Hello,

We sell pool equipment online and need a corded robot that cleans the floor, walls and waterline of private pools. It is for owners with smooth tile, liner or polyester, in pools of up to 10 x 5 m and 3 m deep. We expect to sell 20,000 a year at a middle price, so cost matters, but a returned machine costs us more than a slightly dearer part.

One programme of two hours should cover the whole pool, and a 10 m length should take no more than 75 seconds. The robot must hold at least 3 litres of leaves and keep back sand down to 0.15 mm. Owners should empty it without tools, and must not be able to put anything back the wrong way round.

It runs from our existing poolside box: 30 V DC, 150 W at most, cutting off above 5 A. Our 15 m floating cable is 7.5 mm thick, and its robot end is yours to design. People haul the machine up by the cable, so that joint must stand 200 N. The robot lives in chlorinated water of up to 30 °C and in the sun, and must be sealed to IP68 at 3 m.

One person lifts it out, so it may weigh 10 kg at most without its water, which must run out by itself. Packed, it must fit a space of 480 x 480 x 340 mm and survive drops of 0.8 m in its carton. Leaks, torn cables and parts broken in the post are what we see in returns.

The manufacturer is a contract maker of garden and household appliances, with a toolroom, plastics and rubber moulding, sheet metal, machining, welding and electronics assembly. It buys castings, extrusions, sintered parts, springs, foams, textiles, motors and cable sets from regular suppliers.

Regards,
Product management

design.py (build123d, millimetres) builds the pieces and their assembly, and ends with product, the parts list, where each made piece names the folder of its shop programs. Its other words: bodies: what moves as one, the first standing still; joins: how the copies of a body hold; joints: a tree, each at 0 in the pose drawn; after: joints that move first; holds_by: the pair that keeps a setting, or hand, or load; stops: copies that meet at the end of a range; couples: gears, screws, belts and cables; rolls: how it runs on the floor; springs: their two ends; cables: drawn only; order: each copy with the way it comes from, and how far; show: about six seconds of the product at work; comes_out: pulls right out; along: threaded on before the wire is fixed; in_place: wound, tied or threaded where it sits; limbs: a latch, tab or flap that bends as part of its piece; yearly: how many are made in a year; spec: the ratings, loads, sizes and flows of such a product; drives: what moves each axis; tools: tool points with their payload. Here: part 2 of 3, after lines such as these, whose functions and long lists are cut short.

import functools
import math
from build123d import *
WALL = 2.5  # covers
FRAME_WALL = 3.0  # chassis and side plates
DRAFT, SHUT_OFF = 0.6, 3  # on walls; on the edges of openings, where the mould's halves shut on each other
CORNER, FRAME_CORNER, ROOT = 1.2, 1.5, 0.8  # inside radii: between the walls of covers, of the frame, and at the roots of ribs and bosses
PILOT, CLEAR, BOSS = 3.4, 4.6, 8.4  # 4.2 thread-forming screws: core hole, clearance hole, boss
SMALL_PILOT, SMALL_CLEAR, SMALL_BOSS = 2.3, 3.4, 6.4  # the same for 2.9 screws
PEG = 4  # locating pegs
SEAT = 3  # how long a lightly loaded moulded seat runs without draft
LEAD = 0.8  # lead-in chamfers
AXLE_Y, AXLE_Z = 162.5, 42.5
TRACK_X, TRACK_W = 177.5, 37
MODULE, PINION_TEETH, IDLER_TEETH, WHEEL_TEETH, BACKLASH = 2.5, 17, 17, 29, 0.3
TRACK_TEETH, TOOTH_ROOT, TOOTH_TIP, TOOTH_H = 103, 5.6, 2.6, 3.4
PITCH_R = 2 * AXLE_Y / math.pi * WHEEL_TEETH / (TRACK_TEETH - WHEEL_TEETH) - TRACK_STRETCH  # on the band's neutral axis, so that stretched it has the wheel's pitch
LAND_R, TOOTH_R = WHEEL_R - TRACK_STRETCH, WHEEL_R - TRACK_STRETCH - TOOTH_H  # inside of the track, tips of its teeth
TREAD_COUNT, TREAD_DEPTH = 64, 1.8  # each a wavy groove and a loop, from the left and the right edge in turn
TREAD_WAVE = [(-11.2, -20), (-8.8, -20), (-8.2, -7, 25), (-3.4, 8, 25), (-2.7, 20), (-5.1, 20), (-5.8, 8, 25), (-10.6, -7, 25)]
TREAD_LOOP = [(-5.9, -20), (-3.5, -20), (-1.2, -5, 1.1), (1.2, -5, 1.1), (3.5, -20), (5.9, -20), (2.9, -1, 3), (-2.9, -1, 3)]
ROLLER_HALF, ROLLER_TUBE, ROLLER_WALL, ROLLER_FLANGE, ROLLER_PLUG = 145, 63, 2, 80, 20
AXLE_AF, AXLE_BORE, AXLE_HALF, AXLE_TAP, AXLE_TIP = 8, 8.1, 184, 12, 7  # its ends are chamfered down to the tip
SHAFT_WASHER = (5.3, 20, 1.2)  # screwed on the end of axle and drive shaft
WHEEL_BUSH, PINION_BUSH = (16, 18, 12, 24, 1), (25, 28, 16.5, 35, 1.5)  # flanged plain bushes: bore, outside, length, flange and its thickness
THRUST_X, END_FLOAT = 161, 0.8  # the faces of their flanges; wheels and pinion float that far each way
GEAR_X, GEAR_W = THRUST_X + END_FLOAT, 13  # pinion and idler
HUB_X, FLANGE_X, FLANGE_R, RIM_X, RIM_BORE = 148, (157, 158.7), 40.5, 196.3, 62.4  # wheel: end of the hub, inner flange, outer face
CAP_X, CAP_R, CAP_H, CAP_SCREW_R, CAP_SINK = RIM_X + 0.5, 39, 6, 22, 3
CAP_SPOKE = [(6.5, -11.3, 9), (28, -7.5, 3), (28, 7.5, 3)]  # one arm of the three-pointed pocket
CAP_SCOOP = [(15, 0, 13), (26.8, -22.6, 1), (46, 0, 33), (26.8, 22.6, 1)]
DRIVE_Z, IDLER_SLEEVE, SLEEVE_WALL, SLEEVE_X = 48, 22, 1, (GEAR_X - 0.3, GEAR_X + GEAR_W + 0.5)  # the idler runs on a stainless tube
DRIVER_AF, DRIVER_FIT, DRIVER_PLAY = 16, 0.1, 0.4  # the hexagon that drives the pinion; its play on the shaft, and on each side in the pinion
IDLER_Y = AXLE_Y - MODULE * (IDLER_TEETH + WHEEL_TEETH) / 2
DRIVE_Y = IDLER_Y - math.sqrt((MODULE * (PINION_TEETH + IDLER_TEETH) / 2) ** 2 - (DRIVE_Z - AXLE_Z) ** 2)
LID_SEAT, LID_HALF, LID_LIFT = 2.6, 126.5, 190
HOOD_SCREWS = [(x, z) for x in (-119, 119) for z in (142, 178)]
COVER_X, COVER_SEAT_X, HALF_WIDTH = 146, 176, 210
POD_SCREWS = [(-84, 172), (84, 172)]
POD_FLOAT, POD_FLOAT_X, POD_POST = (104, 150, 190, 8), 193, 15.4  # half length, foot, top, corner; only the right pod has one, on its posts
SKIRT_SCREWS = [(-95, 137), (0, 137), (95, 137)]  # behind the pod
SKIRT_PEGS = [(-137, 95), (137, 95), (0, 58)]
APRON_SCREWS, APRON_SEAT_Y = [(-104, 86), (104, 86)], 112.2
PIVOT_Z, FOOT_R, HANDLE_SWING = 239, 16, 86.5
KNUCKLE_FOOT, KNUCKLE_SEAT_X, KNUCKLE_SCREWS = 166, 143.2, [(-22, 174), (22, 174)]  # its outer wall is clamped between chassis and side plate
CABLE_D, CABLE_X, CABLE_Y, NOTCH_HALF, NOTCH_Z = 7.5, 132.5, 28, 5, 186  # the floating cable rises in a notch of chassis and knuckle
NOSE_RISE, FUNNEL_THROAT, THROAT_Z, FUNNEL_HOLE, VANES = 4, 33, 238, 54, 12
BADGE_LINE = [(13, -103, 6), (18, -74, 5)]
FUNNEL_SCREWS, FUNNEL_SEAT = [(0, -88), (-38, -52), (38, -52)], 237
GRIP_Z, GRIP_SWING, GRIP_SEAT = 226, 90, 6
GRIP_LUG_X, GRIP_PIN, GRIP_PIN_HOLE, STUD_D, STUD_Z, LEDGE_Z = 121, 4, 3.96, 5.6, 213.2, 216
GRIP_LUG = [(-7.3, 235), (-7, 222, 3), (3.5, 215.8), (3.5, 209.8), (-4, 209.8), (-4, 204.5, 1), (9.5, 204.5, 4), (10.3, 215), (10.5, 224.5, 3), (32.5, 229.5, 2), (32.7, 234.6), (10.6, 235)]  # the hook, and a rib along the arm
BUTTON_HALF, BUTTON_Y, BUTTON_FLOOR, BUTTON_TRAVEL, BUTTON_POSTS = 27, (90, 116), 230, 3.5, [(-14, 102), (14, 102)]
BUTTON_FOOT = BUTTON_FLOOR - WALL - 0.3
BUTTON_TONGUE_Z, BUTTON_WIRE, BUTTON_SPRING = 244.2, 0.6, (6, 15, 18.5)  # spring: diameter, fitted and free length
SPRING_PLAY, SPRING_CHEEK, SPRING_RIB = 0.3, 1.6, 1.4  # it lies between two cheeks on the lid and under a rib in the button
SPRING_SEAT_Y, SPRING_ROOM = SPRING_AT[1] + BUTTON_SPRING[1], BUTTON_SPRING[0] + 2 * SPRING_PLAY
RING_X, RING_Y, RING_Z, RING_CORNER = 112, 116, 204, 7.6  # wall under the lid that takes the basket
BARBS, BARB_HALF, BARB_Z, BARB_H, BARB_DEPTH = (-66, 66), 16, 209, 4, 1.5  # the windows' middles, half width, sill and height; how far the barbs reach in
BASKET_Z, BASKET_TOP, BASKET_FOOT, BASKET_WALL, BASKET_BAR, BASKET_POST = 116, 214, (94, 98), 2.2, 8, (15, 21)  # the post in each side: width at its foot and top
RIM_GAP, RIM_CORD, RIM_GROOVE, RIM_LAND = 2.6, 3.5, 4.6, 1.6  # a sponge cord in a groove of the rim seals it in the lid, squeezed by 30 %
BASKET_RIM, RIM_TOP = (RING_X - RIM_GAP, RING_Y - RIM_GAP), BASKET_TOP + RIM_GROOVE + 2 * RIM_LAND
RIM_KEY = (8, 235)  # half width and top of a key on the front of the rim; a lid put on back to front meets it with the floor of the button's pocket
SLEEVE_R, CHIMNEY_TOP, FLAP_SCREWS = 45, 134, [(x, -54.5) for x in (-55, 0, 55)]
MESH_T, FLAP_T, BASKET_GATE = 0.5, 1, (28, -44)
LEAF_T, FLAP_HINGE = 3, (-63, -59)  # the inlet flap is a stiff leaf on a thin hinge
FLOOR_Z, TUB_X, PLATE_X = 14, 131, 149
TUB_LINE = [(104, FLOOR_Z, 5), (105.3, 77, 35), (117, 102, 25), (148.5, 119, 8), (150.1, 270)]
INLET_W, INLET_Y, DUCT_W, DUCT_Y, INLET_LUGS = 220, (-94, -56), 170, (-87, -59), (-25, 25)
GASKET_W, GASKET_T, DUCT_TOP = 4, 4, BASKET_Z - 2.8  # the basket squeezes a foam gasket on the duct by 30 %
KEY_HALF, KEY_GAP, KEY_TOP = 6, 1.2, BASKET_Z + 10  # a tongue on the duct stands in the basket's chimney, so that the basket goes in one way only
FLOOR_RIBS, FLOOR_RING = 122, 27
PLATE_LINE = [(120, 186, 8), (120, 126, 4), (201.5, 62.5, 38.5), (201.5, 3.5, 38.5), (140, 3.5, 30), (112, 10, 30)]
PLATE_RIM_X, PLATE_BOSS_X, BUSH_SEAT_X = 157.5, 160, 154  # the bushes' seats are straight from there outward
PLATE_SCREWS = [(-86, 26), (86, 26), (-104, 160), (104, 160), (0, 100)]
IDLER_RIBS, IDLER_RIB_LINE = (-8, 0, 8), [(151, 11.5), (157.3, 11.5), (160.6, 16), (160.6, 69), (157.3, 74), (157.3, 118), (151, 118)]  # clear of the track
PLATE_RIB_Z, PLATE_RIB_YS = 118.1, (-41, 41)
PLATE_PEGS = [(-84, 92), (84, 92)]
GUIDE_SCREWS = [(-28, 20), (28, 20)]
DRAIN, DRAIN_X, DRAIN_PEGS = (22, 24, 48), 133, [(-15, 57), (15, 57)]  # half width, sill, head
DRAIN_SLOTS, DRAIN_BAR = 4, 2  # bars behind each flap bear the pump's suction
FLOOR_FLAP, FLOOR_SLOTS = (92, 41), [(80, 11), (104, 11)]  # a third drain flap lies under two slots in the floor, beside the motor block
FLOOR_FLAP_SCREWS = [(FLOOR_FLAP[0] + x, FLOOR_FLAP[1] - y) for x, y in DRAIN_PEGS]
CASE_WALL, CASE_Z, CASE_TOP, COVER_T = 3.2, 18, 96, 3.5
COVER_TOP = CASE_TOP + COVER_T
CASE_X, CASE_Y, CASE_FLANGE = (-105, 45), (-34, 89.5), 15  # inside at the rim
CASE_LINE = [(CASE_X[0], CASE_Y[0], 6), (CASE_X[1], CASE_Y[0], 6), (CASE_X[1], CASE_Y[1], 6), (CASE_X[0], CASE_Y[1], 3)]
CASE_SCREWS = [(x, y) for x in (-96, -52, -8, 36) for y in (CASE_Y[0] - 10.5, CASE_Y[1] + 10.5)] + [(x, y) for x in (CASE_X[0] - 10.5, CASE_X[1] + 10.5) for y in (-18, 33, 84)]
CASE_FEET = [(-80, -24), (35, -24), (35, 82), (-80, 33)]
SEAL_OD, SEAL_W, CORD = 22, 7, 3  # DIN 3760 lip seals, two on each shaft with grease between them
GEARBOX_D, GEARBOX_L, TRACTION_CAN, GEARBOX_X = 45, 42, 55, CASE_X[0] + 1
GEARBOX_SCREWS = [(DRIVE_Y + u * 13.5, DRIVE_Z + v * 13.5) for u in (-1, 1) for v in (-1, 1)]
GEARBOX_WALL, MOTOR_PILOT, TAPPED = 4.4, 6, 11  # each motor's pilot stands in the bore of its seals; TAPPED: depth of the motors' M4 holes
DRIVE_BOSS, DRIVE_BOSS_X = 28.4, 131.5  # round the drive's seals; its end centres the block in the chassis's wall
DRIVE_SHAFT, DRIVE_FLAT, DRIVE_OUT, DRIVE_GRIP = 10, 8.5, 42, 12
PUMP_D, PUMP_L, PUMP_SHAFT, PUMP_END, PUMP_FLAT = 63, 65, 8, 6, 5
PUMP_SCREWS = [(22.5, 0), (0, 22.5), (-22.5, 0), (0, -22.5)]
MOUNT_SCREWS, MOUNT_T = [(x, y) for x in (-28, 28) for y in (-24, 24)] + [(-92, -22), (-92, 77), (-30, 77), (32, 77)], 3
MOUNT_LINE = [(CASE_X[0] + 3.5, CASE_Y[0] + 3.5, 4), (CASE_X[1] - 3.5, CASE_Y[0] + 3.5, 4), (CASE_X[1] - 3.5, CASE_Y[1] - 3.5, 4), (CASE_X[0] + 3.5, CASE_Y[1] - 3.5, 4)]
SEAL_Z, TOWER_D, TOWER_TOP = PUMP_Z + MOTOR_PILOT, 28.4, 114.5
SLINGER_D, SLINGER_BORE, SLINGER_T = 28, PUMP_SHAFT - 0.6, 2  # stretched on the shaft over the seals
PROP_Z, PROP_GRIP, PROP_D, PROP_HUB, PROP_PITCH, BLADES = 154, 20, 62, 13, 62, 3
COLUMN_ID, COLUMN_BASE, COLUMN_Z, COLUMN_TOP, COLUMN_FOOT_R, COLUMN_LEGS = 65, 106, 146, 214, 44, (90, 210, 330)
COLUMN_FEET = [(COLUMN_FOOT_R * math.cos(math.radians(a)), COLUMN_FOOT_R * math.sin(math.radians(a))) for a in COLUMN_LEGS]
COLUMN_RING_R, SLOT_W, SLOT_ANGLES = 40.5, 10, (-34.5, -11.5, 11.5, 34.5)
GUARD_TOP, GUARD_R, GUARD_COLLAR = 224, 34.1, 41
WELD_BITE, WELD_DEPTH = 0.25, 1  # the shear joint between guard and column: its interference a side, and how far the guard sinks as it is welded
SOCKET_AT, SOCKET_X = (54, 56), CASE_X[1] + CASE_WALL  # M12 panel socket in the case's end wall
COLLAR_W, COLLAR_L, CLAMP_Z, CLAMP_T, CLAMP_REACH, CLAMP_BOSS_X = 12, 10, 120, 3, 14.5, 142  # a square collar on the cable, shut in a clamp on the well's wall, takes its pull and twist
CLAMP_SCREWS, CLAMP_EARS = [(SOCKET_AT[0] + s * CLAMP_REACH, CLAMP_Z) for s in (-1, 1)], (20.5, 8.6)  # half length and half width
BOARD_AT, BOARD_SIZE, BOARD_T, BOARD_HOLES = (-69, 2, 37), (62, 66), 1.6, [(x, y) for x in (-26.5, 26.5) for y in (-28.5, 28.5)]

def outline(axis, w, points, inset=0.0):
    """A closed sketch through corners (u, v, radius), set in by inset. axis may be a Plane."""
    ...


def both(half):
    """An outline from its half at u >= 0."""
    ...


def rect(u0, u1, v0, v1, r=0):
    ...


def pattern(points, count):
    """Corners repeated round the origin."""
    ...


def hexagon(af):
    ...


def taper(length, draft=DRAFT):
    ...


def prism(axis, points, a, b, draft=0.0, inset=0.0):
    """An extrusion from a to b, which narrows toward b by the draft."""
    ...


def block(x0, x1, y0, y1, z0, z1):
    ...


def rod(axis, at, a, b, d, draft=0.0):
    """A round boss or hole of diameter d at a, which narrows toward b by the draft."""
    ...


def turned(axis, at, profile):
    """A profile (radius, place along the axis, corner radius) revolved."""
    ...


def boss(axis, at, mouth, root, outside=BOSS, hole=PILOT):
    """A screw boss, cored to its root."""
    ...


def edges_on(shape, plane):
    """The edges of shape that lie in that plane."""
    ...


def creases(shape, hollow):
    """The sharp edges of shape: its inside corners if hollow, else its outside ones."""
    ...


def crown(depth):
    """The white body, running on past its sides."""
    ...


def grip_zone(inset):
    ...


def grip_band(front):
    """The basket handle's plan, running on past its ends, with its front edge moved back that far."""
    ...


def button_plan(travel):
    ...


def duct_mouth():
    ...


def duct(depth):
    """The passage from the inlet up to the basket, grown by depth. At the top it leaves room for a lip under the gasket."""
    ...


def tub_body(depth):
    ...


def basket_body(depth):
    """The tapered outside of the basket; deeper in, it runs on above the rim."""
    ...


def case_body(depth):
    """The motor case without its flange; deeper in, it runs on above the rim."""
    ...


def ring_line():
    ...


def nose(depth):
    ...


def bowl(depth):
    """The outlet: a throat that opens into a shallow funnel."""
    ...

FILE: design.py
def make_funnel():
    t = 2.2
    with BuildPart() as room:
        add([nose(t), crown(-0.15)])
        add(bowl(t), mode=Mode.SUBTRACT)
    with BuildPart() as funnel:
        add(nose(0))
        fillet([e for e in funnel.edges() if e.bounding_box().min.Z > 232], 2.4)
        add(room.part, mode=Mode.SUBTRACT)
        add(turned("z", (0, 0), [(SLEEVE_R + 0.9, BASKET_TOP - 7), (SLEEVE_R + 2.1, BASKET_TOP - 7), (SLEEVE_R + 2.5, THROAT_Z + 9.6), (SLEEVE_R - 0.55, THROAT_Z + 7.3),
                                 (SLEEVE_R - 0.2, BASKET_TOP + 3), (SLEEVE_R + 0.2, BASKET_TOP - 3)]))  # the basket's sleeve seats in this taper
        add(turned("z", (0, 0), [(GUARD_R + 1, GUARD_TOP - 6), (GUARD_R + 2, GUARD_TOP - 6), (GUARD_R + 2.25, THROAT_Z + 1), (GUARD_R, THROAT_Z - 2), (GUARD_R, GUARD_TOP + 1.5), (GUARD_R + 0.3, GUARD_TOP + 1.5, ROOT),
                                 (GUARD_R + 0.4, GUARD_TOP - 4)]))  # socket over the pump's guard
        add([boss("z", at, FUNNEL_SEAT, 258, SMALL_BOSS + 0.2, SMALL_PILOT) & crown(1 - NOSE_RISE) for at in FUNNEL_SCREWS])
        fillet([e for e in creases(funnel.part, True) if e.geom_type == GeomType.CIRCLE and e.radius > GUARD_R + 1.5 and e.center().Z > THROAT_Z - 1], ROOT)
        fillet([e for e in creases(funnel.part, True) if any(abs(math.dist(at, ((e @ 0.5).X, (e @ 0.5).Y)) - SMALL_BOSS / 2) < 0.5 for at in FUNNEL_SCREWS)], ROOT)
        add(bowl(0), mode=Mode.SUBTRACT)
        add(prism("z", both(BADGE_LINE), 240, 260) - crown(0.6 - NOSE_RISE), mode=Mode.SUBTRACT)
        with PolarLocations(0, VANES):
            add(prism("z", rect(6, FUNNEL_THROAT + 1, -0.9, 0.9), GUARD_TOP + 1.5, THROAT_Z - 1, 1))
        add(turned("z", (0, 0), [(0, THROAT_Z - 2), (5, THROAT_Z - 2, ROOT), (5.3, GUARD_TOP + 1.5), (7.5, GUARD_TOP + 1.5), (7.2, THROAT_Z, 1), (0, THROAT_Z)]))
    return funnel.part


def grip_lug(s):
    slab = prism("y", [(s * (GRIP_LUG_X + 0.3), 200), (s * (GRIP_LUG_X + 2.7), 200), (s * (GRIP_LUG_X + 3.2), 240), (s * (GRIP_LUG_X - 0.1), 240)], -15, 40)
    return (prism("x", GRIP_LUG, s * 118, s * 126) & slab) - rod("x", (0, GRIP_Z), s * 115, s * 128, GRIP_PIN + 0.3)


def make_basket_handle():
    with BuildPart() as grip:
        add(crown(0) & grip_zone(0))
        add(crown(GRIP_SEAT - 0.2), mode=Mode.SUBTRACT)
        hollow = prism("z", grip_band(-8), 222, 262, 1, 2.1)  # only the rear edge has a lip: the front one swings forward as it rises
        add(hollow.fuse(*(block(s * (RING_X + 2), s * 135, -20, 55, 220, 250) for s in (1, -1))) & crown(WALL), mode=Mode.SUBTRACT)
        add([grip_lug(1), grip_lug(-1)])
    return grip.part


BUTTON_LEAN = 1  # its front wall stands back at the foot, under the catch


def button_body(depth):
    y0, y1 = BUTTON_Y
    side = [(y0 + BUTTON_LEAN - 0.36 * depth, BUTTON_FLOOR - 2 * depth), (y0 + 0.2 * depth, 249.5), (101, 249, 10), (y1 + 3, 241.5), (y1 + 3, BUTTON_FLOOR - 2 * depth)]
    return prism("x", side, -40, 40, inset=depth) & prism("z", button_plan(0), 220, 255, 1, depth - 0.2)


def make_button():
    y0 = BUTTON_Y[0]
    with BuildPart() as room:
        add(button_body(2.3))
        fillet([e for e in creases(room.part, False) if e.bounding_box().max.Z > BUTTON_FLOOR], CORNER)
        add([rod("z", at, BUTTON_FOOT, 255, SMALL_BOSS - 0.4, -DRAFT) for at in BUTTON_POSTS], mode=Mode.SUBTRACT)
        fillet([e for e in creases(room.part, False) if e.bounding_box().min.Z > BUTTON_FLOOR], ROOT)
        add(prism("z", rect(-SPRING_RIB / 2, SPRING_RIB / 2, y0, SPRING_SEAT_Y - BUTTON_TRAVEL - 1), 248, BUTTON_FLOOR + SPRING_ROOM, DRAFT), mode=Mode.SUBTRACT)  # keeps the spring in its channel
    with BuildPart() as button:
        add(button_body(0))
        add(prism("x", [(y0 + 1, BUTTON_TONGUE_Z), (y0 - 4, BUTTON_TONGUE_Z), (y0 - 3.9, BUTTON_TONGUE_Z + 1.5), (y0 - 1.5, 249.5, 2), (y0 + 1, 249.45)], -40, 40) & prism("z", button_plan(0), 220, 255, 1, -0.2))  # catch, with its lead-in
        fillet([e for e in creases(button.part, True) if e.length > BUTTON_HALF and e in edges_on(button.part, Plane.XY.offset(BUTTON_TONGUE_Z))], ROOT)
        add(room.part, mode=Mode.SUBTRACT)
        add([rod("z", at, BUTTON_FOOT, BUTTON_FLOOR, SMALL_BOSS - 0.4, -DRAFT) for at in BUTTON_POSTS])
        add([rod("z", at, BUTTON_FOOT, 245, SMALL_PILOT + 0.1, DRAFT) for at in BUTTON_POSTS], mode=Mode.SUBTRACT)
    return button.part


# ---------------------------------------------------------------- basket

def basket_face(axis):
    """The plane of the +x or +y wall's inside (v runs up the wall), the wall's length, and its half width at the floor and at the rim."""
    k = "xy".index(axis)
    out, rise = BASKET_RIM[k] - BASKET_FOOT[k], BASKET_TOP - BASKET_Z
    way = Vector(*[(1, 0, 0), (0, 1, 0)][k])
    plane = Plane(way * (BASKET_FOOT[k] - BASKET_WALL) + Vector(0, 0, BASKET_Z), x_dir=way.cross(Vector(0, 0, 1)) * -1, z_dir=way * rise - Vector(0, 0, out))
    return plane, math.hypot(out, rise), BASKET_FOOT[1 - k], BASKET_RIM[1 - k]


def basket_windows(axis):
    """Two by two in each side, two in each end."""
    k, bar = "xy".index(axis), BASKET_BAR
    at = lambda z, foot, top: foot + (top - foot) * (z - BASKET_Z) / (BASKET_TOP - BASKET_Z)
    half = lambda z: at(z, BASKET_FOOT[1 - k], BASKET_RIM[1 - k]) - bar - 1
    post = lambda z: (at(z, *BASKET_POST) if axis == "x" else bar) / 2
    low, high = BASKET_Z + bar, BASKET_TOP - bar - 3
    rows = [(low, (low + high - bar) / 2), ((low + high + bar) / 2, high)] if axis == "x" else [(low, high)]
    walls = basket_body(-1) - basket_body(BASKET_WALL + 0.5)
    return [prism(axis, [(s * post(a), a, 3), (s * half(a), a, 3), (s * half(b), b, 3), (s * post(b), b, 3)], w * 80, w * 125) & walls for a, b in rows for s in (1, -1) for w in (1, -1)]


def rim_inside():
    return prism("z", ring_line(), BASKET_TOP, RIM_TOP, -DRAFT, RIM_GAP + BASKET_WALL - 0.2)


def chimney(depth):
    return prism("z", duct_mouth(), BASKET_Z, CHIMNEY_TOP, 1, -depth)


def sleeve(depth):
    return rod("z", (0, 0), BASKET_TOP, BASKET_Z, 2 * (SLEEVE_R - BASKET_WALL + depth), -DRAFT)


def floor_line():
    """The part of the basket's floor that is mesh: all behind the chimney, with a notch for the sleeve."""
    (x, y), r = (v - BASKET_WALL - 1 for v in BASKET_FOOT), SLEEVE_R + 2
    return both([(x, y, 4), (x, -46, 4), (r, -46, 2), (r, r, r - 0.1)])


def make_basket():
    t = BASKET_WALL
    with BuildPart() as basket:
        add(basket_body(0))
        add(basket_body(t), mode=Mode.SUBTRACT)
        add([prism("z", ring_line(), BASKET_TOP, RIM_TOP, inset=RIM_GAP), *(prism("z", ring_line(), z, z + RIM_LAND, inset=0.9) for z in (BASKET_TOP, RIM_TOP - RIM_LAND))])
        add(rim_inside(), mode=Mode.SUBTRACT)
        add(basket_windows("x") + basket_windows("y"), mode=Mode.SUBTRACT)
        add(prism("z", floor_line(), BASKET_Z - 1, BASKET_Z + 5, inset=4.5) - block(-4, 4, 0, 100, 110, 130) - block(-100, 100, 16, 24, 110, 130), mode=Mode.SUBTRACT)
        add([sleeve(t), chimney(t)])
        add([prism("z", rect(x - SMALL_BOSS / 2, x + SMALL_BOSS / 2, DUCT_Y[1] + 0.5, y + SMALL_BOSS / 2, 2), BASKET_Z + 1, CHIMNEY_TOP, DRAFT) for x, y in FLAP_SCREWS])
        add([rod("z", at, CHIMNEY_TOP, BASKET_Z + t + 2, SMALL_PILOT + 0.1, DRAFT) for at in FLAP_SCREWS], mode=Mode.SUBTRACT)
        add([sleeve(0), chimney(0)], mode=Mode.SUBTRACT)
        add([rod("z", (u * (BASKET_FOOT[0] - 5), v * (BASKET_FOOT[1] - 4)), BASKET_Z + 1, BASKET_Z - 5, 4, 2) for u in (1, -1) for v in (1, -1)])  # feet
        add(rod("z", BASKET_GATE, BASKET_Z + 1, BASKET_Z - 5, 4.2, 2))  # sprue pad
        barb = [(BASKET_RIM[0] - 1.8, BARB_Z + 0.1), (RING_X + BARB_DEPTH, BARB_Z + 0.1), (RING_X + BARB_DEPTH, BARB_Z + 1.1), (RING_X - 1.2, BASKET_TOP), (BASKET_RIM[0] - 1.2, BASKET_TOP)]
        add([prism("y", [(s * x, z) for x, z in barb], y - BARB_HALF + 0.5, y + BARB_HALF - 0.5) for s in (1, -1) for y in BARBS])
        front = -BASKET_RIM[1] - 0.8
        add(prism("z", rect(-RIM_KEY[0], RIM_KEY[0], front, front + BASKET_WALL, 0.8), RIM_TOP - 1, RIM_KEY[1], DRAFT))  # lets the lid on one way only
    return basket.part


def cord_ring(line, inset, d):
    path = outline("z", 0, line, inset)
    with BuildPart() as ring:
        with BuildSketch(Plane(path @ 0, z_dir=path % 0)):
            Circle(d / 2)
        sweep(path=path)
    return ring.part


def make_basket_seal():
    return cord_ring(ring_line(), RIM_GAP - RIM_CORD / 2, RIM_CORD)


GASKET_LINE = rect(-DUCT_W / 2 - GASKET_W, DUCT_W / 2 + GASKET_W, DUCT_Y[0] - GASKET_W, DUCT_Y[1] + GASKET_W, 5 + GASKET_W)


def make_duct_gasket():
    with BuildPart() as gasket:
        add(prism("z", GASKET_LINE, 0, GASKET_T))
        add(prism("z", duct_mouth(), 0, GASKET_T), mode=Mode.SUBTRACT)
    return gasket.part


def mesh_line(axis):
    _, length, foot, rim = basket_face(axis)
    return both([(foot - 5, 4), (rim - 6.5, length - 5)])


def make_side_mesh():
    with BuildPart() as mesh:
        add(prism("z", mesh_line("x"), 0, MESH_T))
    return mesh.part


def make_end_mesh():
    with BuildPart() as mesh:
        add(prism("z", mesh_line("y"), 0, MESH_T))
    return mesh.part


def make_floor_mesh():
    with BuildPart() as mesh:
        add(prism("z", floor_line(), 0, MESH_T))
    return mesh.part


INLET_FLAP_LINE = rect(-DUCT_W / 2 - 3, DUCT_W / 2 + 3, DUCT_Y[0] - 3, -48, 4)
DRAIN_FLAP_LINE = rect(-DRAIN[0] - 4, DRAIN[0] + 4, DRAIN[1] - 4, DRAIN_PEGS[0][1] + 6, 3)
DRAIN_FLAP_HOLE = PEG - 0.4  # stretched over its peg


def make_inlet_flap():
    """The leaf sags 1 mm under the basket's water, and the flow lifts it at 0.2 kPa. Nothing stands in the way of leaves."""
    (x, y, r), front = INLET_FLAP_LINE[1], FLAP_HINGE[0]
    with BuildPart() as flap:
        add(prism("z", INLET_FLAP_LINE, 0, FLAP_T))
        add(prism("z", [(-x, y, r), (x, y, r), (x, front, 1), (-x, front, 1)], FLAP_T, LEAF_T, 10))
        with Locations(*FLAP_SCREWS):
            Cylinder(SMALL_CLEAR / 2, 4 * FLAP_T, mode=Mode.SUBTRACT)
    return flap.part


def make_drain_flap():
    with BuildPart() as flap:
        add(prism("z", DRAIN_FLAP_LINE, 0, FLAP_T))
        with Locations(*DRAIN_PEGS):
            Cylinder(DRAIN_FLAP_HOLE / 2, 4 * FLAP_T, mode=Mode.SUBTRACT)
    return flap.part


# ---------------------------------------------------------------- chassis and side plates

def tub_side_holes(s):
    """What the side slide cores through the wall on that side."""
    holes = [rod("x", at, s * 120, s * PLATE_X, 10.4, -0.5) for at in POD_SCREWS]
    step = (2 * DRAIN[0] + DRAIN_BAR) / DRAIN_SLOTS
    holes += [prism("x", rect(k * step - DRAIN[0], (k + 1) * step - DRAIN_BAR - DRAIN[0], *DRAIN[1:], 2), s * 120, s * 135, -1, 0.2) for k in range(DRAIN_SLOTS)]
    if s < 0:
        return holes + [rod("x", (DRIVE_Y, DRIVE_Z), -120, -135, DRIVE_BOSS - 0.4)]
    return holes + [*(rod("x", at, CLAMP_BOSS_X, 125, PILOT + 0.1, DRAFT) for at in CLAMP_SCREWS), prism("x", rect(CABLE_Y - NOTCH_HALF, CABLE_Y + NOTCH_HALF, NOTCH_Z, 250, 4), 125, 140, -1)]


def tub_end_holes(s):
    return [rod("y", at, s * 140, s * 155, CLEAR) for at in HOOD_SCREWS] + [rod("y", at, s * APRON_SEAT_Y, s * (APRON_SEAT_Y - 8.2), SMALL_PILOT + 0.1, DRAFT) for at in APRON_SCREWS]


def floor_flange(s):
    """Closes the gap to the side plate from below."""
    return prism("y", [(s * 127, FLOOR_Z), (s * PLATE_X, FLOOR_Z), (s * PLATE_X, FLOOR_Z + WALL), (s * 127, FLOOR_Z + FRAME_WALL)], 5 - TUB_LINE[0][0], TUB_LINE[0][0] - 5)


def block_guides():
    """The motor block slides between four rails on the floor, and stops with its feet over their holes."""
    gap = CASE_WALL - taper(CASE_TOP - CASE_Z) + 0.1
    left, front, rear = CASE_X[0] - gap, CASE_Y[0] - gap, CASE_Y[1] + gap
    rails = [rect(x, x + 20, y, y + 2.6) for x in (-75, 5) for y in (front - 2.6, rear)]
    return [prism("z", line, FLOOR_Z + FRAME_WALL, CASE_Z + 4, 6) for line in [*rails, rect(left - 2.6, left, 0, 20)]]


def basket_key():
    """A basket that is turned end for end stands on it with its floor's middle bar, and the lid cannot be locked. Leaves slide off the slope under it."""
    lip = DUCT_Y[0]
    front, back = lip + KEY_GAP, lip + KEY_GAP + WALL
    side = [(lip - 2, DUCT_TOP - 5), (back, DUCT_TOP - 1), (back, DUCT_TOP), (back - 0.2, KEY_TOP), (front + 1.1, KEY_TOP), (front + 0.15, KEY_TOP - 3), (front, DUCT_TOP), (lip - 2, DUCT_TOP)]
    return prism("x", side, -KEY_HALF, KEY_HALF) & prism("y", both([(KEY_HALF - 0.2, DUCT_TOP - 6), (KEY_HALF, DUCT_TOP), (KEY_HALF - 0.3, KEY_TOP)]), lip - 3, back + 1)


def make_chassis():
    t = FRAME_WALL
    with BuildPart() as room:
        add(tub_body(t))
        add(duct(WALL), mode=Mode.SUBTRACT)
        fillet([e for e in creases(room.part, False) if e.bounding_box().min.Z < PIVOT_Z], FRAME_CORNER)
        add([rod("z", at, FLOOR_Z, CASE_Z, 14, 1) for at in CASE_FEET], mode=Mode.SUBTRACT)  # pads under the motor block
        add(block_guides(), mode=Mode.SUBTRACT)
        add([rod("z", at, FLOOR_Z, FLOOR_Z + 10.4, SMALL_BOSS + 0.2, DRAFT) for at in FLOOR_FLAP_SCREWS], mode=Mode.SUBTRACT)  # blind bosses for the floor's drain flap
        add([prism("z", rect(x - 2.8, x + 2.8, s * 102.6, s * 112), z - 12, z + 2.6, DRAFT) for x, z in APRON_SCREWS for s in (1, -1)], mode=Mode.SUBTRACT)  # cover the screws' tips
    with BuildPart() as tub:
        add(tub_body(0))
        add(block(-170, 170, -170, 170, 190, 300) - crown(LID_SEAT + WALL + 0.1), mode=Mode.SUBTRACT)  # the hoods lie on the rim and close the well
        for s in (1, -1):
            add(floor_flange(s))
            fillet([e for e in creases(tub.part, True) if e.length > 100 and e.center().Z < DRAIN[1]], FRAME_CORNER)
            add([block(s * 136, s * 144, y - 14, y + 14, 10, 20) for y in (-48, -16, 16, 48)], mode=Mode.SUBTRACT)  # the drain water leaves here
            add([rod("x", at, s * PLATE_X, s * 129.5, BOSS - 0.4, -DRAFT) for at in PLATE_SCREWS + PLATE_PEGS])
            add([rod("x", at, s * PLATE_X, s * 131, 15, -DRAFT) for at in POD_SCREWS])
            add([boss("x", at, s * KNUCKLE_SEAT_X, s * 131) for at in KNUCKLE_SCREWS])
            add(prism("x", rect(-DRAIN[0] - 4, DRAIN[0] + 4, DRAIN[1] - 4, DRAIN_PEGS[0][1] + 5, 3), s * 130, s * DRAIN_X))  # seat of the drain flap
            add([rod("x", at, s * 132, s * (DRAIN_X + 3), PEG) for at in DRAIN_PEGS])
            add([rod("y", at, s * APRON_SEAT_Y, s * 106, SMALL_BOSS + 0.2, -1) for at in APRON_SCREWS])
            add([rod("x", at, s * PLATE_X, s * 132, PILOT + 0.1, DRAFT) for at in PLATE_SCREWS] + [rod("x", at, s * PLATE_X, s * 132, PEG + 0.3, DRAFT) for at in PLATE_PEGS], mode=Mode.SUBTRACT)
        add([rod("x", at, CLAMP_BOSS_X, 131, BOSS - 0.2, -DRAFT) for at in CLAMP_SCREWS])
        fillet([e for e in creases(tub.part, True) if e.is_closed and e.length > math.pi * (BOSS - 1) and abs(e.center().X) > TUB_X], ROOT)
        add(room.part, mode=Mode.SUBTRACT)
        passage = duct(0) & block(-120, 120, -100, 0, 0, DUCT_TOP - WALL)
        add([passage.fillet(1, edges_on(passage, Plane.XY.offset(DUCT_TOP - WALL))), prism("z", duct_mouth(), DUCT_TOP - WALL, DUCT_TOP)], mode=Mode.SUBTRACT)
        add(basket_key())
        add(tub_side_holes(1) + tub_side_holes(-1) + tub_end_holes(1) + tub_end_holes(-1), mode=Mode.SUBTRACT)
        ribs = [rect(s * FLOOR_RIBS - 1, s * FLOOR_RIBS + 1, *span) for s in (1, -1) for span in ((-98, -52), (-40, 96))]
        ribs += [rect(-60, -FLOOR_RING, -1, 1), rect(FLOOR_RING, 60, -1, 1), rect(-1, 1, FLOOR_RING, 96), rect(-145, 145, -48, -46), rect(-145, 145, 41, 43)]
        ribs += [rect(x - 1, x + 1, INLET_Y[0] - 4.5, INLET_Y[0] - 0.5) for x in INLET_LUGS]
        add([prism("z", rib, FLOOR_Z - 2, FLOOR_Z) - [block(s * 135, s * 150, -70, 70, 0, 20) for s in (1, -1)] for rib in ribs])
        add(turned("z", (0, 0), [(FLOOR_RING - 2, FLOOR_Z), (FLOOR_RING - 1.8, FLOOR_Z - 2), (FLOOR_RING + 0.3, FLOOR_Z - 2), (FLOOR_RING + 0.5, FLOOR_Z)]))
        add(rod("z", (0, 0), FLOOR_Z, FLOOR_Z - 2, 8, 5))  # sprue pad
        add([prism("z", rect(x - 5, x + 5, y - 1.5, y + 1.5, 1.4), 10, 20) for x, y in FLOOR_SLOTS], mode=Mode.SUBTRACT)  # the last water runs out here
        add([rod("z", at, FLOOR_Z, FLOOR_Z + 8.4, SMALL_PILOT + 0.1, DRAFT) for at in FLOOR_FLAP_SCREWS], mode=Mode.SUBTRACT)
        add([rod("z", at, 10, 20, CLEAR) for at in CASE_FEET], mode=Mode.SUBTRACT)
    return tub.part


def plate_bushes():
    return [((s * y, z), sizes) for s in (1, -1) for y, z, sizes in ((AXLE_Y, AXLE_Z, WHEEL_BUSH), (DRIVE_Y, DRIVE_Z, PINION_BUSH))]

def idler_stub(at):
    """A hollow stub on a hollow boss, with a screw boss inside its end."""
    r, (root, end) = IDLER_SLEEVE / 2 - SLEEVE_WALL - 0.1, SLEEVE_X
    body = [(0, PLATE_X), (r + 3.6, PLATE_X), (r + 3.4, root), (r, root), (r - 0.15, end - 1), (r - 0.6, end - 0.5), (0, end - 0.5)]
    core = [(0, PLATE_X), (r + 0.8, PLATE_X), (r + 0.6, root - 3, 2), (r - 2.5, root - 3), (r - 2.7, end - 3.5, ROOT), (BOSS / 2, end - 3.5, ROOT), (BOSS / 2 - 0.15, root + 1), (0, root + 1)]
    return turned("x", at, body), turned("x", at, core)


def plate_rib(at, half, top):
    """The section (x, across) of a rib on the side plate, with a radius at its root."""
    root = PLATE_X + FRAME_WALL
    side = [(root - 1, half + 1), (root, half + 1), (root, half, ROOT), (top, half - taper(top - root, 1))]
    return [(x, at + u, *r) for x, u, *r in side] + [(x, at - u, *r) for x, u, *r in side[::-1]]


def make_side_plate():
    """Alike at both ends, so that one moulding serves both sides. The wheels and the pinion shut the bushes in by their flanges."""
    x0, x1, line = PLATE_X, PLATE_X + FRAME_WALL, both(PLATE_LINE)
    idlers = [(s * IDLER_Y, AXLE_Z) for s in (1, -1)]
    seat = lambda r: [(0, x0), (r + 0.4, x0), (r + 0.3, BUSH_SEAT_X - 1), (r, BUSH_SEAT_X), (r, THRUST_X), (0, THRUST_X)]
    with BuildPart() as plate:
        add(prism("x", line, x0, PLATE_RIM_X, 1))
        add(prism("x", line, PLATE_RIM_X + 1, x1, 1, 2.8), mode=Mode.SUBTRACT)
        fillet(edges_on(plate.part, Plane.YZ.offset(x1)), FRAME_CORNER)
        add([prism("y", plate_rib(PLATE_RIB_Z, 1.1, PLATE_RIM_X), -140, 140) & prism("x", line, x0, GEAR_X, inset=1.5), *(prism("z", plate_rib(y, 1.1, PLATE_RIM_X), 12, 184) for y in PLATE_RIB_YS)])
        add([block(FLANGE_X[0] - 2, 170, s * (AXLE_Y - FLANGE_R - 1.5), s * 210, 0, AXLE_Z + FLANGE_R + 1.5) for s in (1, -1)], mode=Mode.SUBTRACT)  # room for the wheels' flanges
        add([rod("x", at, x0, THRUST_X - t, flange + 0.6, 1) for at, (*_, flange, t) in plate_bushes()])
        add([rod("x", at, x0, COVER_SEAT_X, POD_POST, 1) for at in POD_SCREWS])
        add([rod("x", at, x0, COVER_SEAT_X, 13, 1) for at in SKIRT_PEGS])
        add([rod("x", at, COVER_SEAT_X, COVER_SEAT_X + 8, PEG + 0.1, 1) for at in SKIRT_PEGS])
        add([rod("x", at, x0, PLATE_BOSS_X, BOSS, DRAFT) for at in SKIRT_SCREWS + GUIDE_SCREWS])
        add([idler_stub(at)[0] for at in idlers])
        fillet([e for e in edges_on(plate.part, Plane.YZ.offset(x1)) if e.is_closed], ROOT)
        add([prism("y", IDLER_RIB_LINE, y + u - 3, y + u + 3) & prism("z", plate_rib(y + u, 1.3, GEAR_X), 0, 130) for y, _ in idlers for u in IDLER_RIBS])  # hold the idler's stub square
        add([turned("x", at, [(0, x0 - 6), (PEG / 2 - 0.5, x0 - 6), (PEG / 2, x0 - 5), (PEG / 2, x0), (0, x0)]) for at in PLATE_PEGS])
        add([boss("x", at, DRAIN_X + FLAP_T + 0.3, x0, hole=PEG + 1) for at in DRAIN_PEGS])  # keep the drain flap on its pegs
        add([turned("x", at, seat(outside / 2 - 0.03)) for at, (_, outside, *_) in plate_bushes()], mode=Mode.SUBTRACT)
        add([rod("x", at, x0, COVER_SEAT_X - 3, 10.4, 1) for at in POD_SCREWS] + [rod("x", at, x0, COVER_SEAT_X - 2, 8.6, 1) for at in SKIRT_PEGS], mode=Mode.SUBTRACT)
        add([idler_stub(at)[1] for at in idlers], mode=Mode.SUBTRACT)
        add([rod("x", at, x0, COVER_SEAT_X, CLEAR) for at in POD_SCREWS + PLATE_SCREWS + KNUCKLE_SCREWS], mode=Mode.SUBTRACT)
        add([rod("x", at, PLATE_BOSS_X, x0, PILOT + 0.1, DRAFT) for at in SKIRT_SCREWS + GUIDE_SCREWS] + [rod("x", at, COVER_SEAT_X, x0, PILOT + 0.1, DRAFT) for at in idlers], mode=Mode.SUBTRACT)
    return plate.part


GUIDE_Z = AXLE_Z - TOOTH_R + 0.3  # the shoe lies just over the teeth of the lower run
GUIDE_LINE = both([(46, GUIDE_Z, 25), (58, GUIDE_Z + 6, 2), (42, 26.5, 5)])
GUIDE_X = 190


def guide_relief():
    return prism("y", [(PLATE_BOSS_X + WALL, 45), (PLATE_BOSS_X + WALL, 15), (GUIDE_X + 5, 15 - taper(GUIDE_X + 5 - PLATE_BOSS_X - WALL, SHUT_OFF)), (GUIDE_X + 5, 45)], -75, 75)


def make_track_guide():
    with BuildPart() as guide:
        add(prism("x", GUIDE_LINE, PLATE_BOSS_X, GUIDE_X, -DRAFT, 0.3))
        add(prism("x", GUIDE_LINE, PLATE_BOSS_X + WALL, GUIDE_X + 1, -DRAFT, 2.6), mode=Mode.SUBTRACT)
        add(guide_relief(), mode=Mode.SUBTRACT)
        fillet([e for e in creases(guide.part, True) if e in edges_on(guide.part, Plane.YZ.offset(PLATE_BOSS_X + WALL)) and e.center().Z < 14.5], CORNER)
        add([rod("x", at, 155, 165, CLEAR) for at in GUIDE_SCREWS], mode=Mode.SUBTRACT)
    return guide.part


# ---------------------------------------------------------------- running gear; round pieces have their axis along z, and z is the robot's |x|

def gear(teeth, z0, z1):
    """Involute teeth, a tooth on +x, full at z1 and drafted toward z0."""
    pitch = MODULE * teeth / 2
    base, tip, root = pitch * math.cos(math.radians(20)), pitch + MODULE, pitch - 1.25 * MODULE
    roll = lambda r: math.sqrt(max(r / base, 1) ** 2 - 1) - math.acos(min(base / r, 1))

    def profile(z, thin):
        half = lambda r: (math.pi * MODULE / 4 - BACKLASH / 4 - thin) / pitch + roll(pitch) - roll(r)
        at = lambda r, angle: Vector((r - thin * (r in (tip, root))) * math.cos(angle), (r - thin * (r in (tip, root))) * math.sin(angle), z)
        edges, step = [], 2 * math.pi / teeth
        for a in (k * step for k in range(teeth)):
            up, down = ([at(r, a + s * half(r)) for r in (base, (pitch + tip) / 2 - 0.4, tip)] for s in (-1, 1))
            foot, heel, following = at(root, a - half(base) - 0.012), at(root, a + half(base) + 0.012), at(root, a + step - half(base) - 0.012)
            edges += [Edge.make_line(foot, up[0]), Edge.make_three_point_arc(*up), Edge.make_line(up[2], down[2]), Edge.make_three_point_arc(*down[::-1]), Edge.make_line(down[0], heel), Edge.make_line(heel, following)]
        return Wire(edges)
    return Solid.make_loft([profile(z0, taper(z1 - z0)), profile(z1, 0)], ruled=True)


def d_shape(d, flat, z0, z1, draft=0.0):
    """A shaft or bore with one flat, toward +x."""
    return rod("z", (0, 0), z0, z1, d, draft) - prism("z", rect(flat - d / 2, d, -d, d), z0, z1, -draft)


def d_bore(d, flat, top, mouth):
    """A seat at the top, and a drafted lead-in below it."""
    return [d_shape(d, flat, top, top - SEAT), d_shape(d, flat, top - SEAT, mouth, -DRAFT)]


def hex_lead(mouth, way):
    return prism("z", hexagon(AXLE_BORE), mouth + way * LEAD, mouth, -30)


def journal(bush, end):
    """The profile of a stem that runs in that bush, from its end up to the thrust face."""
    r = bush[0] / 2 - 0.15  # the bush swells in water
    tip = r - taper(GEAR_X - end - LEAD)
    return [(0, end), (tip - 0.5, end), (tip, end + LEAD), (r, GEAR_X)]


CAP_SCREWS = pattern([(CAP_SCREW_R, 0)], 3)
WEB_X = GEAR_X + 0.5


def make_wheel():
    """Its teeth carry the track over its whole width, and on the left rear wheel they also mesh with the idler. All four are alike."""
    thrust, back = WHEEL_BUSH[3] / 2, WEB_X + FRAME_WALL
    with BuildPart() as wheel:
        add(gear(WHEEL_TEETH, RIM_X, FLANGE_X[1]))
        add(turned("z", (0, 0), [(0, FLANGE_X[0]), (FLANGE_R, FLANGE_X[0]), (FLANGE_R, FLANGE_X[1], 0.8), (0, FLANGE_X[1])]))
        add([rod("z", (0, 0), RIM_X, back, RIM_BORE, 2), rod("z", (0, 0), FLANGE_X[0], WEB_X, RIM_BORE - 2, 1)], mode=Mode.SUBTRACT)
        add(turned("z", (0, 0), [*journal(WHEEL_BUSH, HUB_X), (thrust, GEAR_X), (thrust, back), (7.6, back), (7.3, AXLE_HALF), (0, AXLE_HALF)]))
        with PolarLocations(0, 6):
            add(prism("z", rect(7, RIM_BORE / 2 + 0.3, -1.1, 1.1), back - 1, AXLE_HALF - 2, DRAFT))
        add([rod("z", at, CAP_X - CAP_SINK, back - 1, SMALL_BOSS + 0.2, -DRAFT) for at in CAP_SCREWS])
        add([rod("z", at, CAP_X - CAP_SINK, AXLE_HALF, SMALL_PILOT + 0.1, DRAFT) for at in CAP_SCREWS] + [rod("z", at, WEB_X, AXLE_HALF, 3.6, DRAFT) for at in CAP_SCREWS], mode=Mode.SUBTRACT)
        add([prism("z", hexagon(AXLE_BORE), HUB_X, AXLE_HALF), hex_lead(HUB_X, 1)], mode=Mode.SUBTRACT)  # straight, so that the axle bears all along it
    return wheel.part


def make_wheel_cap():
    """z = 0 is the back, just clear of the wheel's rim. Three scoops, and between them a three-pointed pocket with the screws."""
    star = pattern(CAP_SPOKE, 3)
    with BuildPart() as cap:
        add(turned("z", (0, 0), [(0, 0), (CAP_R, 0), (CAP_R - 0.1, CAP_H - 2, 1.5), (20, CAP_H, 100), (0, CAP_H)]))
        add(prism("z", star, 0, -CAP_SINK, 2, -2.4))
        add(prism("z", star, 2 - CAP_SINK, CAP_H + 1, -4), mode=Mode.SUBTRACT)
        with PolarLocations(0, 3, 60):
            add(prism("z", CAP_SCOOP, 1.8, CAP_H + 1, -10), mode=Mode.SUBTRACT)
        add(turned("z", (0, 0), [(8, -CAP_SINK), (10.2, -CAP_SINK), (9.8, CAP_H - 1.5, 1), (5, CAP_H - 1), (5, CAP_H - 3.5), (7.6, CAP_H - 3.7)]))
        add(rod("z", (0, 0), -CAP_SINK, CAP_H - 3.8, 15.6, 2), mode=Mode.SUBTRACT)
        with Locations(*CAP_SCREWS):
            Cylinder(SMALL_CLEAR / 2, 20, mode=Mode.SUBTRACT)
    return cap.part


STEM_X = -GEARBOX_X + DRIVE_OUT  # the gear motor's shaft ends here


def make_pinion_driver():
    """Steel takes the torque off the shaft's flat. z = 0 lies on the shaft's end."""
    with BuildPart() as driver:
        add(prism("z", pattern([(DRIVER_AF / math.sqrt(3), 0, 1)], 6), 0.2 - DRIVE_GRIP, 0))
        add(d_shape(DRIVE_SHAFT + DRIVER_FIT, DRIVE_FLAT + DRIVER_FIT, -DRIVE_GRIP, 0), mode=Mode.SUBTRACT)
    return driver.part


def make_pinion():
    """It runs in its own bush, and its loose socket takes up the misalignment of the motor block. The driver's washer keeps it in."""
    top, mouth, shoulder = GEAR_X + GEAR_W, STEM_X - DRIVE_GRIP, STEM_X - END_FLOAT
    socket = hexagon(DRIVER_AF + 2 * DRIVER_PLAY - 0.1)
    with BuildPart() as pinion:
        add(gear(PINION_TEETH, GEAR_X, top))
        add(turned("z", (0, 0), [*journal(PINION_BUSH, mouth), (0, GEAR_X)]))
        add([rod("z", (0, 0), top, GEAR_X + FRAME_WALL, 31, 2), rod("z", (0, 0), shoulder, top, SHAFT_WASHER[1] + 2 * DRIVER_PLAY, -DRAFT)], mode=Mode.SUBTRACT)
        add([prism("z", socket, shoulder, mouth, -DRAFT), prism("z", socket, mouth + LEAD, mouth, -30)], mode=Mode.SUBTRACT)
    return pinion.part


def make_idler():
    top, middle, bore = GEAR_X + GEAR_W, GEAR_X + GEAR_W / 2, IDLER_SLEEVE / 2 + 0.25
    with BuildPart() as idler:
        add(gear(IDLER_TEETH, GEAR_X, top))
        add([turned("z", (0, 0), [(bore + 2, face), (bore + 2.1, web), (bore + 4, web), (bore + 4.1, face)]) for face, web in ((top, middle + 1.5), (GEAR_X, middle - 1.5))], mode=Mode.SUBTRACT)
        add([rod("z", (0, 0), GEAR_X, top, 2 * bore + 0.1, 0.8)], mode=Mode.SUBTRACT)
    return idler.part


def make_idler_sleeve():
    return tube(IDLER_SLEEVE, IDLER_SLEEVE - 2 * SLEEVE_WALL, (SLEEVE_X[1] - SLEEVE_X[0]) / 2)


def on_track(s, r):
    """The place s along the pitch line, forward from the top of the rear wheel, at radius r: origin, and the way out."""
    run, arc = 2 * AXLE_Y, math.pi * PITCH_R
    side, s = (1, s) if s % (2 * (run + arc)) < run + arc else (-1, s - run - arc)
    s %= 2 * (run + arc)
    a = max(s - run, 0) / PITCH_R
    out = Vector(0, -math.sin(a), math.cos(a)) * side
    return Vector(0, side * (AXLE_Y - min(s, run)), 0) + out * r, out


def track_loop(r, x0, x1):
    ends = [Edge.make_three_point_arc((x0, s * AXLE_Y, s * r), (x0, s * (AXLE_Y + r), 0), (x0, s * AXLE_Y, -s * r)) for s in (1, -1)]
    runs = [Edge.make_line((x0, AXLE_Y, s * r), (x0, -AXLE_Y, s * r)) for s in (1, -1)]
    return Solid.extrude(Face(Wire(ends + runs)), (x1 - x0, 0, 0))


def make_track():
    """About the middle between the axles."""
    half, length = TRACK_W / 2, 4 * AXLE_Y + 2 * math.pi * PITCH_R
    tooth = [(-TOOTH_ROOT / 2, LAND_R), (-TOOTH_TIP / 2, TOOTH_R), (TOOTH_TIP / 2, TOOTH_R), (TOOTH_ROOT / 2, LAND_R)]
    inside = [on_track((k * length / TRACK_TEETH - math.pi * PITCH_R / 2 + u) % length, r)[0] for k in range(TRACK_TEETH) for u, r in tooth]
    grooves = []
    for k in range(TREAD_COUNT):
        origin, out = on_track(k * length / TREAD_COUNT, AXLE_Z - TREAD_DEPTH)
        plane = Plane(origin, x_dir=out.cross(Vector(1, 0, 0)), z_dir=out)
        grooves += [prism(plane, [(-u, v * (-1) ** k, *r) for u, v, *r in line], 0, 3) for line in (TREAD_WAVE, TREAD_LOOP)]
    with BuildPart() as track:
        add(track_loop(AXLE_Z, -half, half))
        chamfer([e for f in track.faces().filter_by(Axis.X) for e in f.edges()], 1.4)
        add(grooves, mode=Mode.SUBTRACT, clean=False)
        add(prism("x", [(p.Y, p.Z) for p in inside], -half - 1, half + 1), mode=Mode.SUBTRACT, clean=False)
    return track.part


def make_axle():
    corner = AXLE_AF / math.sqrt(3) + 0.1
    shoulder = AXLE_HALF - (corner - AXLE_TIP / 2)
    with BuildPart() as axle:
        with BuildSketch():
            RegularPolygon(AXLE_AF / 2, 6, major_radius=False)
        extrude(amount=AXLE_HALF, both=True)
        add(turned("z", (0, 0), [(0, -AXLE_HALF), (AXLE_TIP / 2, -AXLE_HALF), (corner, -shoulder), (corner, shoulder), (AXLE_TIP / 2, AXLE_HALF), (0, AXLE_HALF)]), mode=Mode.INTERSECT)
        for s in (1, -1):
            add(turned("z", (0, 0), [(0, s * AXLE_HALF), (2, s * AXLE_HALF), (2, s * (AXLE_HALF - AXLE_TAP)), (1.65, s * (AXLE_HALF - AXLE_TAP)), (1.65, s * (AXLE_HALF - AXLE_TAP - 3)), (0, s * (AXLE_HALF - AXLE_TAP - 4))]), mode=Mode.SUBTRACT)
    return axle.part


def tube(outside, inside, half):
    with BuildPart() as part:
        with BuildSketch():
            Circle(outside / 2)
            Circle(inside / 2, mode=Mode.SUBTRACT)
        extrude(amount=half, both=True)
    return part.part


def make_roller_tube():
    return tube(ROLLER_TUBE, ROLLER_TUBE - 2 * ROLLER_WALL, ROLLER_HALF)


SPONGE_BORE = ROLLER_TUBE - 4  # stretched over the tube, wet


def make_roller_sponge():
    return tube(2 * AXLE_Z, SPONGE_BORE, ROLLER_HALF)


def make_roller_hub():
    """z = 0 lies on the tube's end. The six holes reach out to its wall, so that the roller floods. Both hubs are cemented in with the axle through them, which clocks them."""
    r = ROLLER_TUBE / 2 - ROLLER_WALL - 0.05
    with BuildPart() as hub:
        add(turned("z", (0, 0), [(0, WALL), (ROLLER_FLANGE / 2, WALL, 1), (ROLLER_FLANGE / 2, 0), (r + 1.8, 0), (r + 1, 0.7, 0.6), (r, 0.7, 0.6), (r - taper(ROLLER_PLUG), -ROLLER_PLUG, 0.6),
                                 (r - 2, -ROLLER_PLUG), (r - 2.3, 0), (7.3, 0), (7, -ROLLER_PLUG), (0, -ROLLER_PLUG)]))  # a round relief at the plug's root lets the tube's end seat on the flange
        with PolarLocations(0, 6, 30):
            add(prism("z", rect(6, r - 1, -0.9, 0.9), 0, 4 - ROLLER_PLUG, DRAFT))
        fillet([e for e in creases(hub.part, True) if math.hypot((e @ 0.5).X, (e @ 0.5).Y) < r - 1 and (e @ 0.5).Z > 5 - ROLLER_PLUG], 1)
        add([prism("z", hexagon(AXLE_BORE), WALL, WALL - SEAT), prism("z", hexagon(AXLE_BORE), WALL - SEAT, -ROLLER_PLUG, -DRAFT), hex_lead(-ROLLER_PLUG, 1)], mode=Mode.SUBTRACT)
        with PolarLocations(r - 7.5, 6):
            Cylinder(5, 2 * WALL + 1, mode=Mode.SUBTRACT)
    return hub.part


# ---------------------------------------------------------------- motor block

def case_bores():
    """Cored from the drive's end and from the socket's end."""
    r, seals = SEAL_OD / 2, GEARBOX_X - MOTOR_PILOT - 2 * SEAL_W
    bore = [(0, GEARBOX_X + 2), (r, GEARBOX_X + 2), (r, seals), (r + 0.4, seals - 1.5), (r + 0.5, -DRIVE_BOSS_X), (0, -DRIVE_BOSS_X)]  # with a lead-in for the seals
    drive = [turned("x", (DRIVE_Y, DRIVE_Z), bore)] + [rod("x", at, GEARBOX_X + 2, GEARBOX_X - 20, 4.4) for at in GEARBOX_SCREWS]
    return drive, [rod("x", SOCKET_AT, CASE_X[1] - 3, SOCKET_X + 5, 16.2)]


BOARD_SCREWS = [(BOARD_AT[0] + x, BOARD_AT[1] + y) for x, y in BOARD_HOLES]


def pad(y, z, half, x0, x1):
    """A flat on the case's drafted wall, which runs up to the flange."""
    return prism("x", [(y - half + 0.5, z - half, half / 2), (y + half - 0.5, z - half, half / 2), (y + half + 0.5, CASE_TOP - 3), (y - half - 0.5, CASE_TOP - 3)], x0, x1)


def make_motor_case():
    floor = CASE_Z + CASE_WALL
    with BuildPart() as room:
        add(case_body(CASE_WALL))
        fillet(edges_on(room.part, Plane.XY.offset(floor)), FRAME_CORNER)
        add([prism("z", rect(CASE_X[0] - 2, GEARBOX_X, y - 1.2, y + 1.2), floor - 1, DRIVE_Z + 19) for y in sorted({at[0] for at in GEARBOX_SCREWS})], mode=Mode.SUBTRACT)  # seat of the gearbox
        add([rod("z", at, floor - 1, CASE_Z + 13, BOSS + 0.4, 1) for at in CASE_FEET], mode=Mode.SUBTRACT)
        add([boss("z", at, BOARD_AT[2], floor - 1, SMALL_BOSS, SMALL_PILOT) for at in BOARD_SCREWS], mode=Mode.SUBTRACT)
        fillet([e for e in edges_on(room.part, Plane.XY.offset(floor)) if e.is_closed], ROOT)
        add([prism("z", rib, floor - 1, floor + 3, 1) for rib in (rect(-106, 46, 41, 43.4), rect(-106, 46, 11, 13.4), rect(-58, -55.6, -35, 90), rect(-12, -9.6, -35, 90))], mode=Mode.SUBTRACT)
    with BuildPart() as case:
        add(case_body(0))
        add(prism("z", CASE_LINE, CASE_TOP, CASE_TOP - 4.2, 1, -CASE_FLANGE))
        fillet(creases(case.part, True), FRAME_CORNER)
        add([rod("z", at, CASE_TOP - 1, CASE_TOP - 12, BOSS, DRAFT) for at in CASE_SCREWS])
        add([pad(DRIVE_Y, DRIVE_Z, 22, GEARBOX_X - 2, GEARBOX_X - GEARBOX_WALL), rod("x", (DRIVE_Y, DRIVE_Z), GEARBOX_X - 2, LEAD - DRIVE_BOSS_X, DRIVE_BOSS, 1)])
        fillet([e for e in edges_on(case.part, Plane.YZ.offset(GEARBOX_X - GEARBOX_WALL)) if e.is_closed], ROOT)
        add(rod("x", (DRIVE_Y, DRIVE_Z), LEAD - DRIVE_BOSS_X, -DRIVE_BOSS_X, DRIVE_BOSS - 1, 40))
        add(pad(*SOCKET_AT, 12, CASE_X[1] + 1, SOCKET_X))
        add(room.part, mode=Mode.SUBTRACT)
        add(prism("z", CASE_LINE, CASE_TOP - 2.3, CASE_TOP + 1, inset=-5.8) - prism("z", CASE_LINE, CASE_TOP - 3, CASE_TOP + 2, inset=-1.8), mode=Mode.SUBTRACT)  # groove for the O-ring
        add([rod("z", at, CASE_TOP, CASE_TOP - 12, PILOT + 0.1, DRAFT) for at in CASE_SCREWS] + [rod("z", at, CASE_Z, CASE_Z + 10.5, PILOT + 0.1, DRAFT) for at in CASE_FEET], mode=Mode.SUBTRACT)
        add(sum(case_bores(), []), mode=Mode.SUBTRACT)
    return case.part


def make_motor_cover():
    """Flat underneath for the pump mount. No screw pierces it inside the O-ring: they end in blind bosses, and the heads of the motor's screws lie in domes."""
    top, r = COVER_TOP, SEAL_OD / 2
    with BuildPart() as cover:
        add(prism("z", CASE_LINE, CASE_TOP, top, 0.8, -CASE_FLANGE))
        add(prism("z", CASE_LINE, CASE_TOP, CASE_TOP - 3, 3, 0.3) - prism("z", CASE_LINE, CASE_TOP, CASE_TOP - 3, -3, 2.5))  # lip that centres it
        add([rod("z", at, top, COLUMN_BASE, SMALL_BOSS + 0.4, 1) for at in COLUMN_FEET] + [rod("z", at, top, COLUMN_BASE - 0.7, SMALL_BOSS + 0.4, 1) for at in MOUNT_SCREWS])
        add([rod("z", at, top, top + 3.3, 14.4, 3) for at in PUMP_SCREWS])
        add(rod("z", (0, 0), top, TOWER_TOP, TOWER_D, 1))
        add(turned("z", (0, 0), [(0, CASE_TOP), (r + 0.5, CASE_TOP), (r, CASE_TOP + 0.5), (r, TOWER_TOP - 1.5), (r + 0.5, TOWER_TOP), (0, TOWER_TOP)]), mode=Mode.SUBTRACT)
        add([rod("z", at, CASE_TOP, top + 0.7, 10, 3) for at in PUMP_SCREWS], mode=Mode.SUBTRACT)
        add([rod("z", at, CASE_TOP, CASE_TOP + 7.2, SMALL_PILOT) for at in MOUNT_SCREWS] + [rod("z", at, COLUMN_BASE, COLUMN_BASE - 7.8, SMALL_PILOT) for at in COLUMN_FEET], mode=Mode.SUBTRACT)
        add([rod("z", at, CASE_TOP, top, CLEAR) for at in CASE_SCREWS], mode=Mode.SUBTRACT)
    return cover.part


MOUNT_HOLES = [((0, 0), SEAL_OD + 0.2), *((at, 4.5) for at in PUMP_SCREWS), *((at, SMALL_CLEAR) for at in MOUNT_SCREWS)]


def make_pump_mount():
    """Carries the pump motor, whose face lies on z = 0, and spreads its heat over the wetted cover. Both faces are laid in heat-sink paste.
    From can to water it is about 1.7 K/W: with 21 W lost, the can stays under 70 C in a pool of 28 C."""
    with BuildPart() as mount:
        add(prism("z", MOUNT_LINE, 0, MOUNT_T))
        add([rod("z", at, 0, MOUNT_T, d) for at, d in MOUNT_HOLES], mode=Mode.SUBTRACT)
    return mount.part


def make_slinger():
    """Turns with the pump shaft, and throws the grit off the seals."""
    return make_ring(SLINGER_BORE, SLINGER_D, SLINGER_T)


def blade_chords():
    """At each radius: the half chord's run and rise; the blade is a screw of PROP_PITCH."""
    for r, chord in ((5.5, 15), (12, 23), (20, 33), (PROP_D / 2 + 1, 42)):
        angle = math.atan2(PROP_PITCH, 2 * math.pi * (r + 4))
        yield r, chord / 2 * math.cos(angle), chord / 2 * math.sin(angle), 0.9 / math.cos(angle)


def make_propeller():
    """z = 0 is where the shaft's flat begins. Turning left as seen from above, it throws the water up."""
    mid = PROP_GRIP / 2 + 1
    blade = Solid.make_loft([outline("x", r, [(-run, mid + rise - t), (run, mid - rise - t), (run, mid - rise + t), (-run, mid + rise + t)]) for r, run, rise, t in blade_chords()])
    with BuildPart() as propeller:
        with PolarLocations(0, BLADES):
            add(blade & rod("z", (0, 0), -5, 30, PROP_D))
        add(turned("z", (0, 0), [(0, 0), (PROP_HUB / 2, 0), (PROP_HUB / 2 + 0.15, mid), (PROP_HUB / 2, PROP_GRIP + WALL, 1.5), (0, PROP_GRIP + WALL)]))
        add([*d_bore(PUMP_END + 0.06, PUMP_FLAT + 0.06, PROP_GRIP, 0), rod("z", (0, 0), PROP_GRIP, 30, SMALL_CLEAR)], mode=Mode.SUBTRACT)
    return propeller.part


def column_body(depth):
    """Its slotted foot flares, so that the mould's halves shut on a cone."""
    knee, waist = COLUMN_Z + 2, COLUMN_ID / 2 + WALL - depth + 0.4
    return turned("z", (0, 0), [(0, COLUMN_BASE), (waist + taper(knee - COLUMN_BASE, SHUT_OFF), COLUMN_BASE), (waist, knee), (waist - taper(COLUMN_TOP - knee, 0.7), COLUMN_TOP), (0, COLUMN_TOP)])


def column_slots():
    """Too narrow for a finger."""
    slot = prism("x", both([(SLOT_W / 2 + 0.5, CASE_TOP), (SLOT_W / 2 - 0.5, COLUMN_Z, 3)]), 25, 45)
    return [slot.rotate(Axis.Z, leg + 60 + a) & column_body(0) for leg in COLUMN_LEGS for a in SLOT_ANGLES]


def make_pump_column():
    """It stands on three bosses, so that the water also sweeps the cover over the motor."""
    base = COLUMN_BASE
    with BuildPart() as column:
        add(column_body(0))
        add(rod("z", (0, 0), base, base + WALL, 2 * COLUMN_RING_R))  # ties the bars together
        add([prism("z", [(30, -6), (COLUMN_FOOT_R + 5, -5, 4), (COLUMN_FOOT_R + 5, 5, 4), (30, 6)], base, base + WALL).rotate(Axis.Z, a) for a in COLUMN_LEGS])
        add([prism("z", rect(30, COLUMN_RING_R - 1, -1.4, 1.4), base + WALL, COLUMN_Z + 20, DRAFT).rotate(Axis.Z, a) for a in COLUMN_LEGS])  # ribs over the feet
        add([column_body(WALL), *column_slots()], mode=Mode.SUBTRACT)
        split(bisect_by=Plane.XY.offset(COLUMN_TOP - WELD_DEPTH), keep=Keep.BOTTOM)  # the guard's step stands on this rim
        add([rod("z", at, base, base + WALL, SMALL_CLEAR) for at in COLUMN_FEET], mode=Mode.SUBTRACT)
    return column.part
